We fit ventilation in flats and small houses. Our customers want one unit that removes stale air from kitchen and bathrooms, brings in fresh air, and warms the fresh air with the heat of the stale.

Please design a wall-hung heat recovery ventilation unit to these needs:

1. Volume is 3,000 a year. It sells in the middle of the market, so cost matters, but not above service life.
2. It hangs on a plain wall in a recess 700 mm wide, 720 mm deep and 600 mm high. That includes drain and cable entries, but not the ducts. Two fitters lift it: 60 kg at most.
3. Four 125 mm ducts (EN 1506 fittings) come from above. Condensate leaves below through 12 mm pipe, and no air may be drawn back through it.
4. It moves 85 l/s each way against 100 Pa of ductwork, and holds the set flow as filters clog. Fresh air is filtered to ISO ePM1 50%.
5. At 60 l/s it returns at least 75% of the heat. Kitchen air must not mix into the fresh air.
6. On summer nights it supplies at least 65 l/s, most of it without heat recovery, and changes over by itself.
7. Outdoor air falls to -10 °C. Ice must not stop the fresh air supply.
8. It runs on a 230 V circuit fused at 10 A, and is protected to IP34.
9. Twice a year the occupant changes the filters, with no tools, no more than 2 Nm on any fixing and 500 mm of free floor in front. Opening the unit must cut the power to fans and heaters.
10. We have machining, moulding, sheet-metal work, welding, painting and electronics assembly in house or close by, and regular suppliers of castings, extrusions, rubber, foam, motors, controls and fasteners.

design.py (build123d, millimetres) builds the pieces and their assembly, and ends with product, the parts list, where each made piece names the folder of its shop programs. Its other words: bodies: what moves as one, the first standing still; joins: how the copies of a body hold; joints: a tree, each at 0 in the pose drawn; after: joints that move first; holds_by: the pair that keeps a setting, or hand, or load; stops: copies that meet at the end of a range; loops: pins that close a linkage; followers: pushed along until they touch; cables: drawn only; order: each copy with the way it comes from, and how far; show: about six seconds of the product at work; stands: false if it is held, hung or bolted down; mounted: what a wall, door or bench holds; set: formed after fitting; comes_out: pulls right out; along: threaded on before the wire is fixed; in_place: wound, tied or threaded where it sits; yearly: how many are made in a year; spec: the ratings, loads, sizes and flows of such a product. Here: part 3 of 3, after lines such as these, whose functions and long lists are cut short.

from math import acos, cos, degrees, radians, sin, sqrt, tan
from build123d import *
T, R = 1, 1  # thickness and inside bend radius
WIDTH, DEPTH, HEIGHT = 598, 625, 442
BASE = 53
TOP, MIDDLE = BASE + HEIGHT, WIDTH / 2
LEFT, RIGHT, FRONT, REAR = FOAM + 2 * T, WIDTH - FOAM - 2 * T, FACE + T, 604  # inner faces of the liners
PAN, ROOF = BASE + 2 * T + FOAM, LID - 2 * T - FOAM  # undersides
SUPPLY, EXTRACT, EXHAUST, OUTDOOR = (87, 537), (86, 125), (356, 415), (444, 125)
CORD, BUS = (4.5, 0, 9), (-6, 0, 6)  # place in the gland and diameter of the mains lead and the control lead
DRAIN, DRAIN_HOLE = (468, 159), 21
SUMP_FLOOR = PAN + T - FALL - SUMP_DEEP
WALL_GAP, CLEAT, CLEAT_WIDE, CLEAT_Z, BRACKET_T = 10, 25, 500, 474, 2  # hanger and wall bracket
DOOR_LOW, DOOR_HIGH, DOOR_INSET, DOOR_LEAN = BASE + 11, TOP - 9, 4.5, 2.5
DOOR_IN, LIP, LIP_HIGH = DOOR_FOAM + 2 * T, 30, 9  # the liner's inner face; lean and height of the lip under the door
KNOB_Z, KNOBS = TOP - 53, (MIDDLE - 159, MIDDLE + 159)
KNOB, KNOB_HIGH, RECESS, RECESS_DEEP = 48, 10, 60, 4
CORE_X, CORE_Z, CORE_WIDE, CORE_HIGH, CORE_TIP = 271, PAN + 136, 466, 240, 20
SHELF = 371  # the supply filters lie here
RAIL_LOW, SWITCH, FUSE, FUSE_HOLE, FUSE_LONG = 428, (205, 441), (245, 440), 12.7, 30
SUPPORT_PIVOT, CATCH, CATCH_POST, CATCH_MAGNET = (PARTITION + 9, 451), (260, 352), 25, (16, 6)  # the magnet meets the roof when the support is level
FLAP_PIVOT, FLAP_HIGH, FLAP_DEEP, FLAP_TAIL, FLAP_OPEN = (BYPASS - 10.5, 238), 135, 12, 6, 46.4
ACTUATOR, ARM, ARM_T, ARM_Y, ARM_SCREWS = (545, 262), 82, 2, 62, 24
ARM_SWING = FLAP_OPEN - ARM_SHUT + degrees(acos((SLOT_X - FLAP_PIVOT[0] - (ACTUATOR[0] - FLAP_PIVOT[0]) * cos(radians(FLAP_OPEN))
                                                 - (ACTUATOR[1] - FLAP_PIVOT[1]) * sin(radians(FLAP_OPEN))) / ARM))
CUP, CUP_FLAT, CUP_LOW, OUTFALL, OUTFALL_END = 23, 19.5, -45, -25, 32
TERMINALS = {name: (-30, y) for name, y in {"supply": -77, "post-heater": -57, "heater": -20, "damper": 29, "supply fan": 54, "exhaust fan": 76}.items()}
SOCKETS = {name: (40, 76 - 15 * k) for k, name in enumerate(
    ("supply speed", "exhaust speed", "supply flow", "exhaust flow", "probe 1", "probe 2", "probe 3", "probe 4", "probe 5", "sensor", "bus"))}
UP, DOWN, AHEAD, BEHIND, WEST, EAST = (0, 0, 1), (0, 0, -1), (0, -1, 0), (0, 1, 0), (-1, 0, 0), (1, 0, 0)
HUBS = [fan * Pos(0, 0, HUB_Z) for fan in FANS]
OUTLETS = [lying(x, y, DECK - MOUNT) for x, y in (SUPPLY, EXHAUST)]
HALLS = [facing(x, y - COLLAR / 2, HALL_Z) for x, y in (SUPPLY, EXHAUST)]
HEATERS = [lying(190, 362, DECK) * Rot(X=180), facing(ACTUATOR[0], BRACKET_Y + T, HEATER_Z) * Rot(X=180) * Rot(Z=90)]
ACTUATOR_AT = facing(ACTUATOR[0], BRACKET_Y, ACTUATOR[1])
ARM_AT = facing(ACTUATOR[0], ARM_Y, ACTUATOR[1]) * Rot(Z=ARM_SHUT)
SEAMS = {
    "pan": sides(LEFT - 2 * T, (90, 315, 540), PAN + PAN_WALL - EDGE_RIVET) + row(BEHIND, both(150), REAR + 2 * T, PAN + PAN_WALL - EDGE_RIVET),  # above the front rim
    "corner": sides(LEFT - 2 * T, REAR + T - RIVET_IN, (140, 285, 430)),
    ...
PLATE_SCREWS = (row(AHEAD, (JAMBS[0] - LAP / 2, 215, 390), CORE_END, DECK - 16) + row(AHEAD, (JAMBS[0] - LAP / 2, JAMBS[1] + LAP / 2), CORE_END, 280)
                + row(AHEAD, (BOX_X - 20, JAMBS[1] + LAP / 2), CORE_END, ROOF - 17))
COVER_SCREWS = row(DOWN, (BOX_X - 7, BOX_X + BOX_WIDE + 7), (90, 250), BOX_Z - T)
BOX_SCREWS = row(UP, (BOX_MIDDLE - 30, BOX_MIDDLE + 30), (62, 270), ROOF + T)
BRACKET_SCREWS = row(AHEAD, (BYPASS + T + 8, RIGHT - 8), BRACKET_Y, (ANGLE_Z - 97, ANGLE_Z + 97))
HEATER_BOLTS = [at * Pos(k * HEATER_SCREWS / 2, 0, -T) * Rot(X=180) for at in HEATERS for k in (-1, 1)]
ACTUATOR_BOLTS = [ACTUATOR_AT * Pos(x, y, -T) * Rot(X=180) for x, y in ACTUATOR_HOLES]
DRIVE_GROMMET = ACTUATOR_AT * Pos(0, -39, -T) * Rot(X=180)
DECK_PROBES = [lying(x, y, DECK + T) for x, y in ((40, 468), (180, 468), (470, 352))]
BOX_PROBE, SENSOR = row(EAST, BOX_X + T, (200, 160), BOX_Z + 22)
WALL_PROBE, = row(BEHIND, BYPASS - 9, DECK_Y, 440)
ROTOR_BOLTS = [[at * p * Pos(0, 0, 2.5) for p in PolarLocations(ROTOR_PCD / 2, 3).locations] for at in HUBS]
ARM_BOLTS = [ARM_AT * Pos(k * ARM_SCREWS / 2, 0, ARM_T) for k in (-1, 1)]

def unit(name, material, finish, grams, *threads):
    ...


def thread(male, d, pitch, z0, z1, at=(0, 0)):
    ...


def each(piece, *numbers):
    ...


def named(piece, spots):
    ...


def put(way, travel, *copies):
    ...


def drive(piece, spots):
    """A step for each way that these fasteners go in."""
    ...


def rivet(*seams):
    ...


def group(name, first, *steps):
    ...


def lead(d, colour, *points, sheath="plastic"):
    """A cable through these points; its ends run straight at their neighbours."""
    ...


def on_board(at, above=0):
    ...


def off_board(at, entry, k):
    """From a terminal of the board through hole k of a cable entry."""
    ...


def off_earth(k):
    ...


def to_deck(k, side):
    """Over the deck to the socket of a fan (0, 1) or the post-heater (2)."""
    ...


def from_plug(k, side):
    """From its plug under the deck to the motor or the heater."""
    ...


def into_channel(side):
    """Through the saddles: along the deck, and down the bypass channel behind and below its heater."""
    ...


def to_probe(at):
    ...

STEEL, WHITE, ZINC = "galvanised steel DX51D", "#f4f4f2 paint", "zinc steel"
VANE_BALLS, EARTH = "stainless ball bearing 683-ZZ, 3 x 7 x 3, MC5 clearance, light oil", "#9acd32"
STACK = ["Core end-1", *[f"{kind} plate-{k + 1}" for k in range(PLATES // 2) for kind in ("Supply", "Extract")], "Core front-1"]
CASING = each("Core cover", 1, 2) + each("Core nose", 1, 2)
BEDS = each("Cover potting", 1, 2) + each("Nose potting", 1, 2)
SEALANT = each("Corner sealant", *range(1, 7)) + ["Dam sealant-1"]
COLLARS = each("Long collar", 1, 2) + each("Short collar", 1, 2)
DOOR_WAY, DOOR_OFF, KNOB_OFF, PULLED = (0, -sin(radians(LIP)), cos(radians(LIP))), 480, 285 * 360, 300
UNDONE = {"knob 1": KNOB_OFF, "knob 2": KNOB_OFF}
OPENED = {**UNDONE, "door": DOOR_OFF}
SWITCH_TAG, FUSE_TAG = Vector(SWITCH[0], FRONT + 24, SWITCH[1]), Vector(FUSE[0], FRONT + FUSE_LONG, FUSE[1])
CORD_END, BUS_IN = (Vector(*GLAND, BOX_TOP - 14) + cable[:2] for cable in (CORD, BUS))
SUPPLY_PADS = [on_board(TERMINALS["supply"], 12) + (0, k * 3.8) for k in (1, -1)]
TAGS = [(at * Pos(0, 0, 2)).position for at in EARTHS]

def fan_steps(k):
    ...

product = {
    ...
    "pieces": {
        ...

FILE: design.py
        "Cable gland": unit("cable gland M40 x 1.5 with a two-hole insert for 9 and 6 mm", "PA6", "#e2e2e2 plastic", 55, thread(True, 40, 1.5, 0, -12)),
        "Gland nut": unit("gland lock nut M40 x 1.5", "PA6", "#e2e2e2 plastic", 8, thread(False, 40, 1.5, 0, 7)),
        "Hose union": unit("compression union M16 x 1.5 for 12 mm drain pipe", "PP", "#d0d0d0 plastic", 6, thread(True, 16, 1.5, 0, -9)),
        "Grommet": unit("two-entry membrane grommet for a 25 mm hole", "rubber EPDM", "black rubber", 3),
        "Cable entry": unit("nine-entry membrane grommet for a 40 mm hole", "rubber EPDM", "black rubber", 8),
        "Deck connector": unit("snap-in panel socket with plug, 7 poles, 250 V 10 A, for a 25 mm hole", "PBT-GF30", "black plastic", 15),
        "Cable saddle": unit("self-adhesive cable saddle 22 x 14", "PA6", "white plastic", 1),
        "Air sensor": unit("humidity and CO2 sensor 5 V, RS-485, push-in 16 mm", "ABS", "white plastic", 12),
        "Catch magnet": unit("neodymium pot magnet 16 x 6 with M4 x 6 stud, 50 N", "steel", "chrome", 9, thread(True, 4, 0.7, 0, -6)),

        "Pull loop": unit("polyester webbing pull loop 25 x 110 with eyelet", "fabric", "black", 4),
        "Fan mount": unit("rubber grommet mount with a steel sleeve for M5, for a 10 mm hole", "rubber EPDM", "black rubber", 2),
        "Balance clip": unit("balancing clip for fan wheels, 0.1 to 1 g as found", "stainless spring steel 301", "stainless steel", 0.3),
        **{name: unit("two-part polyurethane potting compound, soft", "rubber", "dark grey rubber", grams) for name, grams in (("Cover potting", 170), ("Nose potting", 25))},
        "Dam sealant": unit("neutral-cure silicone sealant", "silicone", "light grey rubber", 15),
        "Small grommet": unit("membrane grommet for a 12 mm hole", "rubber EPDM", "black rubber", 1),
        "Corner sealant": unit("neutral-cure silicone sealant", "silicone", "light grey rubber", 1),
        "Wall pad": unit("self-adhesive rubber foot 20 x 10", "rubber", "black rubber", 2),
        "Fan screw": unit("knurled thumb screw M5 x 16 with nylon patch lock", "steel", "black plastic", 5, thread(True, 5, 0.8, 0, -16)),
        "Heater screw": unit("knurled thumb screw M4 x 8", "steel", ZINC, 8, thread(True, 4, 0.7, 0, -8)),
        "Vane bearing inner": unit(VANE_BALLS, "stainless steel 420", "stainless steel", 0.1),
        "Vane bearing outer": unit(VANE_BALLS, "stainless steel 420", "stainless steel", 0.3),
        "Spigot clip": unit("push-on clip for a 20 mm rod", "stainless spring steel 301", "stainless steel", 3),
        "Rod clip": unit("push-on clip for a 5 mm rod", "stainless spring steel 301", "stainless steel", 0.5),
        "Flap spacer": unit("nylon spacer 10 x 5.3 x 4", "PA6", "white plastic", 0.3),
        "Earth tag": unit("ring terminal M4 with toothed washer", "brass", "brass", 1),
        "Hanger rivet": {**unit("blind rivet ISO 15979 4 x 8", "steel", ZINC, 1), "set": True},
        "Blind rivet": {**unit("blind rivet ISO 15979 3 x 6", "steel", "#c8c8c8 paint", 0.5), "set": True},
        **{name: {"bought": size} for name, size in {
            "Door bolt": "ISO4017 M6x35 A2", "Door nut": "CLINCH M6", "Fan nut": "ISO4032 M5", "Vane pin": "ISO2338 3x24 A2", "Magnet": "MAGNET 4x2", "Arm pin": "STANDOFF M4x8",
            "Box spacer": "STANDOFF M4x8", "Catch post": "STANDOFF M4x25", "Loop stud": "STUD M4x6", "Loop washer": "ISO7089 M4", "Loop nut": "ISO4035 M4 with nylon patch lock",
            "Standoff": "STANDOFF M3x8", "Board screw": "ISO7045 M3x6 with nylon patch lock", "Earth stud": "STUD M4x12", "Earth nut": "ISO4032 M4",
            "Machine screw": "ISO7045 M4x8 with nylon patch lock", "Tapping screw": "TAPPING 3.5x9.5"}.items()},
    },
    "bodies": {
        "frame": [],
        "door": ["Door skin-1", "Door liner-1", "Door insulation-1", "Door gasket-1", "Badge-1", *named("Blind rivet", SEAMS["door"])],
        **{f"knob {k}": [f"Knob-{k}", f"Door bolt-{k}"] for k in (1, 2)},
        **{f"impeller {k}": [f"Fan rotor-{k}", f"Impeller-{k}", f"Shroud-{k}", f"Balance clip-{k}", *named("Machine screw", ROTOR_BOLTS[k - 1])] for k in (1, 2)},
        **{f"vanes {k}": [f"Vane wheel-{k}", *each("Magnet", 2 * k - 1, 2 * k), *each("Vane bearing outer", 2 * k - 1, 2 * k)] for k in (1, 2)},
        "arm": ["Actuator hub-1", "Arm-1", "Arm pin-1", *named("Machine screw", ARM_BOLTS)],
        "flap": ["Flap-1", "Flap gasket-1", "Slotted bracket-1"],
        "plunger": ["Switch plunger-1"],
        "support": ["Upper support-1", "Filter rail-1", "Seal-3", "Catch post-1", "Catch magnet-1"],
        "supply filters": ["Fine filter-1", "Coarse filter-1"],
        "extract filter": ["Filter frame-1", "Extract filter-1"],
        "core": STACK + CASING + BEDS + ["Core gasket-1", "Leg seal-1", "Loop stud-1", "Pull loop-1", "Loop washer-1", "Loop nut-1"],
    },
    "joins": [
        *[[a, b, "weld"] for a, b in (("Filter rail-1", "Upper support-1"), ("Filter rail-2", "Bypass wall-1"),  # spot welds
                                      ("Bypass floor-1", "Bypass wall-1"), ("Slotted bracket-1", "Flap-1"))],
        *[[a, b, "weld"] for a, b in (("Shroud-1", "Impeller-1"), ("Shroud-2", "Impeller-2"), ("Trap cap-1", "Trap body-1"), ("Dip tube-1", "Trap cap-1"))],  # ultrasonic
        *[[collar, "Roof liner-1", "crimp"] for collar in COLLARS],  # swaged; the bead on each side of the liner is not drawn
        *[[bead, "Pan-1", "glue"] for bead in SEALANT],
        *[[a, b, "glue"] for a, b in zip(STACK, STACK[1:])],
        *[[strip, end, "glue"] for strip in CASING for end in (STACK[0], STACK[-1])],
        *[[bed, piece, "glue"] for bed, strip in zip(BEDS, CASING) for piece in (strip, *STACK)],
        *[[a, b, "glue"] for a, b in (("Seal-1", "Ledge-1"), ("Seal-2", "Bypass wall-1"), ("Seal-3", "Upper support-1"), ("Seal-4", "Divider-1"), ("Divider pad-1", "Divider-1"),
                                      ("Flap gasket-1", "Flap-1"), ("Door gasket-1", "Door liner-1"), ("Plate gasket-1", "Backing plate-1"), ("Core gasket-1", "Core end-1"),
                                      ("Leg seal-1", "Core end-1"), ("Badge-1", "Door skin-1"), ("Door insulation-1", "Door skin-1"), ("Door insulation-1", "Door liner-1"),  # a stiff sandwich
                                      ("Lower support-1", "Pan-1"), ("Dam sealant-1", "Lower support-1"), ("Sealing ring-1", "Pan-1"),
                                      ("Cable saddle-1", "Fan deck-1"), ("Cable saddle-2", "Fan deck-1"), ("Cable saddle-3", "Bypass floor-1"), ("Cable saddle-4", "Bypass floor-1"))],
        *[join for k in (1, 2) for join in (
            [f"Knob-{k}", f"Door bolt-{k}", "overmould"], [f"Collar gasket-{k}", "Fan deck-1", "glue"], [f"Outlet gasket-{k}", "Fan deck-1", "glue"],
            [f"Wall pad-{k}", "Back panel-1", "glue"], [f"Balance clip-{k}", f"Impeller-{k}", "clamp"],
            [f"Vane pin-{k}", f"Anemometer frame-{k}", "press"], [f"Hall sensor-{k}", f"Long collar-{k}", "snap"], [f"Rod clip-{k}", f"Rod-{k}", "clamp"])],
        *[join for n, k in enumerate((1, 1, 2, 2), 1) for join in (
            [f"Magnet-{n}", f"Vane wheel-{k}", "press"], [f"Vane bearing outer-{n}", f"Vane wheel-{k}", "press"], [f"Vane bearing inner-{n}", f"Vane pin-{k}", "press"],
            [f"Collar sleeve-{n}", "Top panel-1", "glue"])],
        # self-clinching parts: they hold by the sheet that flows into their knurl and groove, and not by a tight fit
        *[[part, "Electric box-1", "press"] for part in each("Standoff", *range(1, 7)) + each("Box spacer", 1, 2, 3, 4) + each("Earth stud", 1, 2)],
        *[[part, "Front rail-1", "press"] for part in each("Door nut", 1, 2) + ["Earth stud-3"]],
        ["Arm pin-1", "Arm-1", "press"], ["Catch post-1", "Upper support-1", "press"], ["Loop stud-1", "Core front-1", "press"],
        *[[part, "Fan deck-1", "snap"] for part in each("Temperature probe", 1, 2, 3) + each("Deck connector", 1, 2, 3)],
        ["Temperature probe-4", "Electric box-1", "snap"], ["Air sensor-1", "Electric box-1", "snap"], ["Temperature probe-5", "Bulkhead-1", "snap"],
        ["Spigot clip-1", "Drain spigot-1", "clamp"], ["Grommet-1", "Roof liner-1", "snap"], ["Grommet-2", "Electric box-1", "snap"],
        *[[entry, "Bulkhead-1", "snap"] for entry in each("Cable entry", 1, 2)],
        ["Door switch-1", "Front rail-1", "snap"], ["Fuse holder-1", "Front rail-1", "snap"], ["Locking piece-1", "Drain spigot-1", "snap"],
        ["Coarse filter-1", "Fine filter-1", "rests"], ["Extract filter-1", "Filter frame-1", "rests"], ["Hanger-1", "Wall bracket-1", "rests"],
    ],
    "joints": [
        {"name": "door", "type": "slide", "on": "frame", "moves": "door", "at": [MIDDLE, DOOR_IN, DOOR_LOW], "axis": DOOR_WAY, "range": [0, DOOR_OFF], "comes_out": True, "after": UNDONE,
         "holds_by": "hand"},
        *[{"name": f"knob {k + 1}", "type": "screw", "on": "frame", "moves": f"knob {k + 1}", "at": [x, 0, KNOB_Z], "axis": AHEAD, "pitch": 1,
           "range": [0, KNOB_OFF], "comes_out": True} for k, x in enumerate(KNOBS)],
        {"name": "switch", "type": "slide", "on": "frame", "moves": "plunger", "at": [SWITCH[0], FRONT, SWITCH[1]], "axis": AHEAD, "range": [0, 5]},
        *[{"name": name, "type": "hinge", "on": "frame", "moves": f"impeller {k + 1}", "at": HUBS[k].position, "axis": BEHIND} for k, name in enumerate(("supply fan", "exhaust fan"))],
        *[{"name": name, "type": "hinge", "on": "frame", "moves": f"vanes {k + 1}", "at": OUTLETS[k].position, "axis": UP, "holds_by": "load"}
          for k, name in enumerate(("supply vanes", "exhaust vanes"))],
        {"name": "bypass", "type": "hinge", "on": "frame", "moves": "arm", "at": ARM_AT.position, "axis": AHEAD, "range": [0, ARM_SWING], "holds_by": ["Actuator-1", "Actuator hub-1"]},
        {"name": "flap", "type": "hinge", "on": "frame", "moves": "flap", "at": [FLAP_PIVOT[0], FRONT, FLAP_PIVOT[1]], "axis": AHEAD, "range": [0, FLAP_OPEN]},
        *[{"name": name, "type": "slide", "on": "frame", "moves": name, "at": [x, FRONT, z], "axis": AHEAD, "range": [0, PULLED], "comes_out": True, "after": OPENED}
          for name, x, z in (("supply filters", 400, SHELF), ("extract filter", 90, 280), ("core", CORE_X, CORE_Z))],
        {"name": "support", "type": "hinge", "on": "frame", "moves": "support", "at": [SUPPORT_PIVOT[0], FRONT, SUPPORT_PIVOT[1]], "axis": AHEAD,
         "range": [0, 90], "holds_by": ["Catch magnet-1", "Roof liner-1"], "after": {**OPENED, "supply filters": PULLED}},  # down, its seal grips the core; up, its magnet holds it to the roof
    ],
    "loops": [{"between": ["flap", "arm"], "type": "slot", "at": (ARM_AT * Pos(ARM, 0, -3.5)).position, "axis": AHEAD, "along": UP}],
    "followers": [{"joint": "switch", "between": ["Switch plunger-1", "Door liner-1"], "toward": 1}],
    "stops": [{"joint": "bypass", "at": 0, "between": ["Flap gasket-1", "Bypass wall-1"]}, {"joint": "bypass", "at": ARM_SWING, "between": ["Flap-1", "Core cover-1"]},
              {"joint": "support", "at": 90, "between": ["Catch magnet-1", "Roof liner-1"]}],
    "cables": [
        # the mains lead goes on to a plug and the control lead to the connection box, but both end here in the gland that grips them
        lead(CORD[2], "grey", (CORD_END.X, CORD_END.Y, TOP + 33), CORD_END),
        lead(BUS[2], "grey", (BUS_IN.X, BUS_IN.Y, TOP + 33), BUS_IN, BUS_IN + (-20, 4, -18), on_board(SOCKETS["bus"], 24), on_board(SOCKETS["bus"])),
        lead(3, "brown", CORD_END, SWITCH_TAG + (-3, 30, -6), SWITCH_TAG + (-3, 0)),
        lead(3, "brown", SWITCH_TAG + (3, 0), SWITCH_TAG + (8, 20), FUSE_TAG + (-8, 14), FUSE_TAG + (-3, 0)),
        lead(3, "brown", FUSE_TAG + (3, 0), FUSE_TAG + (3, 24, -6), SUPPLY_PADS[0] + (0, 0, -20), SUPPLY_PADS[0]),
        lead(3, "blue", CORD_END, CORD_END + (2, 4, -24), SUPPLY_PADS[1] + (0, 0, -20), SUPPLY_PADS[1]),
        lead(3, EARTH, CORD_END, CORD_END + (6, -6, -14), TAGS[0] + (0, 12, -10), TAGS[0] + (0, 4)),
        lead(3, EARTH, TAGS[1] + (0, -4), TAGS[1] + (0, -20, -10), TAGS[2] + (0, 14, 10), TAGS[2] + (0, 0, 4)),
        *[cable for k, name in enumerate(("supply", "exhaust")) for cable in (
            lead(6, "grey", *off_board(TERMINALS[f"{name} fan"], 0, k), *to_deck(k, -1)),
            lead(2.2, "brown", *from_plug(k, -1)), lead(2.2, "blue", *from_plug(k, -0.5)),  # the motor has single cores, which can turn close behind it
            lead(4, "black", *off_board(SOCKETS[f"{name} speed"], 1, k), *to_deck(k, 1)), lead(2.5, "black", *from_plug(k, 1)),
            lead(2.5, "black", *off_board(SOCKETS[f"{name} flow"], 1, 2 + k), *to_probe(HALLS[k])))],
        *[cable for k in range(3) for cable in (lead(2, EARTH, *off_earth(5 + k), *to_deck(k, 0)), lead(2, EARTH, *from_plug(k, 0)))],
        lead(6, "#a0402a", *off_board(TERMINALS["post-heater"], 0, 2), *to_deck(2, 1), sheath="rubber"), lead(6, "#a0402a", *from_plug(2, 1), sheath="rubber"),  # silicone
        *[lead(d, colour, *start, *into_channel(side), (550, 130, 260), *[(HEATERS[1] * Pos(x, 6 * side, 14)).position for x in (60, 35)], sheath="rubber")
          for d, colour, start, side in ((6, "#a0402a", off_board(TERMINALS["heater"], 0, 3), -1), (2, EARTH, off_earth(8), 0))],
        lead(5, "#a0402a", *off_board(TERMINALS["damper"], 0, 4), *into_channel(1), *[(DRIVE_GROMMET * Pos(0, 0, z)).position for z in (14, -8)],
             (ACTUATOR_AT * Pos(0, -29, 18)).position, sheath="rubber"),
        *[lead(2.5, "white", *off_board(SOCKETS[f"probe {k}"], 1, 3 + k), *to_probe(at)) for k, at in zip((1, 2, 3, 5), DECK_PROBES + [WALL_PROBE])],
        *[lead(2.5, "white", on_board(SOCKETS[name]), on_board(SOCKETS[name], 20), *to_probe(at)) for name, at in (("probe 4", BOX_PROBE), ("sensor", SENSOR))],
    ],
    "order": [
        {"put": ["Pan-1"]}, put(UP, 30, "Sealing ring-1"), put(UP, 50, "Drain spigot-1"), put(DOWN, 35, "Spigot clip-1"), put(UP, 40, "Lower support-1"),
        put(UP, 40, "Back liner-1"), put(UP, 420, "Left liner-1", "Right liner-1"), *rivet("pan", "corner"), *[{"put": [bead], "in_place": "poured"} for bead in SEALANT],
        *fan_steps(1), *fan_steps(2),
        group("deck", "Fan deck-1", put(DOWN, 40, "Partition-1"), *rivet("deck top"), put(UP, 10, *each("Fan mount", 1, 2, 3, 4)), put(DOWN, 10, *each("Outlet gasket", 1, 2)),
              put(DOWN, 60, "@fan 1"), put(DOWN, 60, "@fan 2"), put(UP, 20, *each("Fan screw", 1, 2, 3, 4)), put(UP, 30, *each("Collar gasket", 1, 2)), put(DOWN, 40, "Heater-1"), put(UP, 12, *each("Heater screw", 1, 2)),
              put(UP, 50, *each("Deck connector", 1, 2, 3), *each("Temperature probe", 1, 2, 3), *each("Cable saddle", 1, 2))),
        put(UP, 400, "@deck"), *rivet("deck", "partition", "foot"),
        group("bulkhead", "Bulkhead-1", put(BEHIND, 50, *each("Cable entry", 1, 2), "Temperature probe-5")), put(AHEAD, 340, "@bulkhead"), *rivet("leg", "lintel", "jamb"),
        put(EAST, 30, "Ledge-1"), *rivet("ledge"), put(EAST, 20, "Seal-1"),
        group("flap", "Flap-1", put(EAST, 20, "Slotted bracket-1"), put(EAST, 30, "Flap gasket-1")),
        group("arm", "Arm-1", put(AHEAD, 12, "Arm pin-1")),
        group("drive", "Actuator bracket-1", put(BEHIND, 10, "Small grommet-1"), put(AHEAD, 20, "Actuator-1", "Actuator hub-1"), *drive("Machine screw", ACTUATOR_BOLTS),
              put(BEHIND, 20, "Heater-2"), *drive("Machine screw", HEATER_BOLTS[2:])),
        group("bypass", "Bypass wall-1", put(WEST, 20, "Filter rail-2"), put(EAST, 20, "Bypass floor-1"), put(WEST, 20, "Seal-2"), put(EAST, 20, "Channel angle-1"), *rivet("drive"),
              put(AHEAD, 20, "Cable saddle-3"), put(UP, 20, "Cable saddle-4"), put(AHEAD, 300, "@drive"), put(EAST, 20, "Channel angle-2"), *drive("Tapping screw", BRACKET_SCREWS),
              put(WEST, 40, "@flap"), put(WEST, 20, "Flap spacer-1"), put(AHEAD, 300, "Rod-1"), put(BEHIND, 8, "Rod clip-1"), {"put": ["@arm"], "path": [[0, -12, 0], [10, 0, 0], [0, -45, 0]]}, *drive("Machine screw", ARM_BOLTS)),
        put(AHEAD, 320, "@bypass"), *rivet("channel", "bracket"),
        group("plate", "Backing plate-1", put(BEHIND, 10, "Plate gasket-1")), {"put": ["@plate"], "path": [[0, 0, -80], [0, -300, 0]]}, *drive("Tapping screw", PLATE_SCREWS),
        group("box", "Electric box-1", put(UP, 15, *each("Standoff", *range(1, 7)), *each("Earth stud", 1, 2), "Grommet-2"), put(DOWN, 15, *each("Box spacer", 1, 2, 3, 4)),
              put(DOWN, 20, *each("Earth tag", 1, 2)), put(DOWN, 20, *each("Earth nut", 1, 2)), put(DOWN, 70, "Main board-1"), put(DOWN, 70, *each("Board screw", *range(1, 7))),
              put(EAST, 55, "Temperature probe-4", "Air sensor-1")),
        group("support", "Upper support-1", put(EAST, 20, "Filter rail-1"), put(WEST, 30, "Catch post-1"), put(EAST, 10, "Catch magnet-1"), put(DOWN, 10, "Seal-3")),
        group("rail", "Front rail-1", put(BEHIND, 10, *each("Door nut", 1, 2)), put(AHEAD, 15, "Earth stud-3"), put(BEHIND, 15, "Earth tag-3"), put(BEHIND, 15, "Earth nut-3"),
              put(AHEAD, 30, "Door switch-1", "Switch plunger-1"), put(AHEAD, 40, "Fuse holder-1")),
        group("roof", "Roof liner-1", put(UP, 130, *COLLARS), put(AHEAD, 70, *each("Hall sensor", 1, 2)), put(UP, 10, "Grommet-1"),
              put(DOWN, 20, "Divider-1"), *rivet("divider"), put(WEST, 10, "Divider pad-1"), put(EAST, 10, "Seal-4"), put(DOWN, 70, "@box"), *drive("Machine screw", BOX_SCREWS),
              put(AHEAD, 40, "@rail"), *rivet("rail", "box ties"), put(EAST, 30, "@support"), put(AHEAD, 300, "Rod-2"), put(BEHIND, 8, "Rod clip-2")),
        put(UP, 160, "@roof"), *rivet("roof", "bypass", "bulkhead", "wall tie"),
        group("bottom", "Bottom panel-1", put(UP, 20, "Sill-1"), *rivet("sill"), put(UP, 30, "Bottom insulation-1")), put(DOWN, 40, "@bottom"),

        put(WEST, 30, "Side insulation-1"), put(EAST, 30, "Side insulation-2"), put(UP, 50, "Back insulation-1") | {"path": [[0, 3, 0], [0, 0, 14], [0, 30, 0]]}, put(UP, 40, "Top insulation-1"),
        put(UP, 40, *each("Collar sleeve", 1, 2, 3, 4)),
        group("top", "Top panel-1", put(UP, 20, "Cable gland-1"), put(DOWN, 15, "Gland nut-1")), put(UP, 50, "@top"), *rivet("top front"),
        put(WEST, 30, "Side panel-1"), put(EAST, 30, "Side panel-2"), *rivet("side top", "side foot", "side front"),
        group("back", "Back panel-1", put(BEHIND, 10, *each("Wall pad", 1, 2))), put(BEHIND, 20, "@back"), *rivet("side rear", "back"),
        put(BEHIND, 10, "Hanger-1"), put(BEHIND, 12, *each("Hanger rivet", *range(1, 9))),

        {"put": ["Box cover-1"], "path": [[0, 0, -15], [0, -300, 0]]}, *drive("Tapping screw", COVER_SCREWS),  # once the board is wired from below
        group("cap", "Trap cap-1", put(UP, 10, "Dip tube-1")), group("trap", "Trap body-1", put(DOWN, 50, "@cap"), put(EAST, 15, "Hose union-1")),
        {"put": ["@trap"], "path": [[0, 0, -20], [0, -200, 0]]}, put(WEST, 35, "Locking piece-1"),
        group("front", STACK[-1], put(BEHIND, 10, "Loop stud-1"), *[put(AHEAD, 10, part) for part in ("Pull loop-1", "Loop washer-1", "Loop nut-1")]),
        group("core", STACK[0], *[put(AHEAD, 10, plate) for plate in (*STACK[1:-1], "@front")], *[put(way, 20, strip) for way, strip in zip((UP, DOWN, EAST, WEST), CASING)],
              {"put": BEDS, "in_place": "poured"}, put(BEHIND, 15, "Core gasket-1"), put(BEHIND, 15, "Leg seal-1")), put(AHEAD, 320, "@core"),
        group("extract filter", "Filter frame-1", put((-1, 0, 1), 25, "Extract filter-1")), put(AHEAD, 320, "@extract filter"),
        put(AHEAD, 320, "Fine filter-1"), put(AHEAD, 320, "Coarse filter-1"),
        group("door", "Door skin-1", put(AHEAD, 10, "Badge-1"), put(BEHIND, 30, "Door insulation-1"), put(BEHIND, 30, "Door liner-1"), *rivet("door"), put(BEHIND, 20, "Door gasket-1")),
        put(DOOR_WAY, 60, "@door"),
        *[step for k in (1, 2) for step in (group(f"knob {k}", f"Door bolt-{k}", put(AHEAD, 20, f"Knob-{k}")), put(AHEAD, 40, f"@knob {k}"))],
        {"put": ["Wall bracket-1"], "path": [[0, 0, -20], [0, 30, 0]]},
    ],
    "show": [{"move": {"supply fan": 1080, "exhaust fan": 1080, "supply vanes": 720, "exhaust vanes": 720}, "seconds": 1, "steady": True},
             {"move": UNDONE, "seconds": 1}, {"move": {"door": DOOR_OFF}, "seconds": 1}, {"move": {"bypass": ARM_SWING}, "seconds": 1}, {"move": {"bypass": 0}, "seconds": 0.6},
             {"move": {"supply filters": PULLED, "extract filter": PULLED}, "seconds": 0.8}, {"move": {"support": 90}, "seconds": 0.5}, {"move": {"core": PULLED}, "seconds": 0.8}],
    "stands": False,
    "mounted": ["Wall bracket-1"],
    "spec": {"size": [WIDTH, DEPTH + WALL_GAP + KNOB_HIGH - RECESS_DEEP, TOP + 35], "volts": 230, "watts": 2000, "ip": 34, "rpm": 4000, "hot": {"Heater-1": 300, "Heater-2": 300},
             "work": [{"drive": "bypass", "by": "motor", "out": "flap", "travel": 45, "newtons": 1200, "rated": 2000}],
             "flows": [{"of": "air", "in": [*OUTDOOR, ROOF], "out": [*SUPPLY, ROOF]}, {"of": "air", "in": [*EXTRACT, ROOF], "out": [*EXHAUST, ROOF]},
                       {"of": "water", "in": [*DRAIN, SUMP_FLOOR], "out": [DRAIN[0] + OUTFALL_END + 8, DRAIN[1], BASE + T + OUTFALL], "bore": 3}]},
}
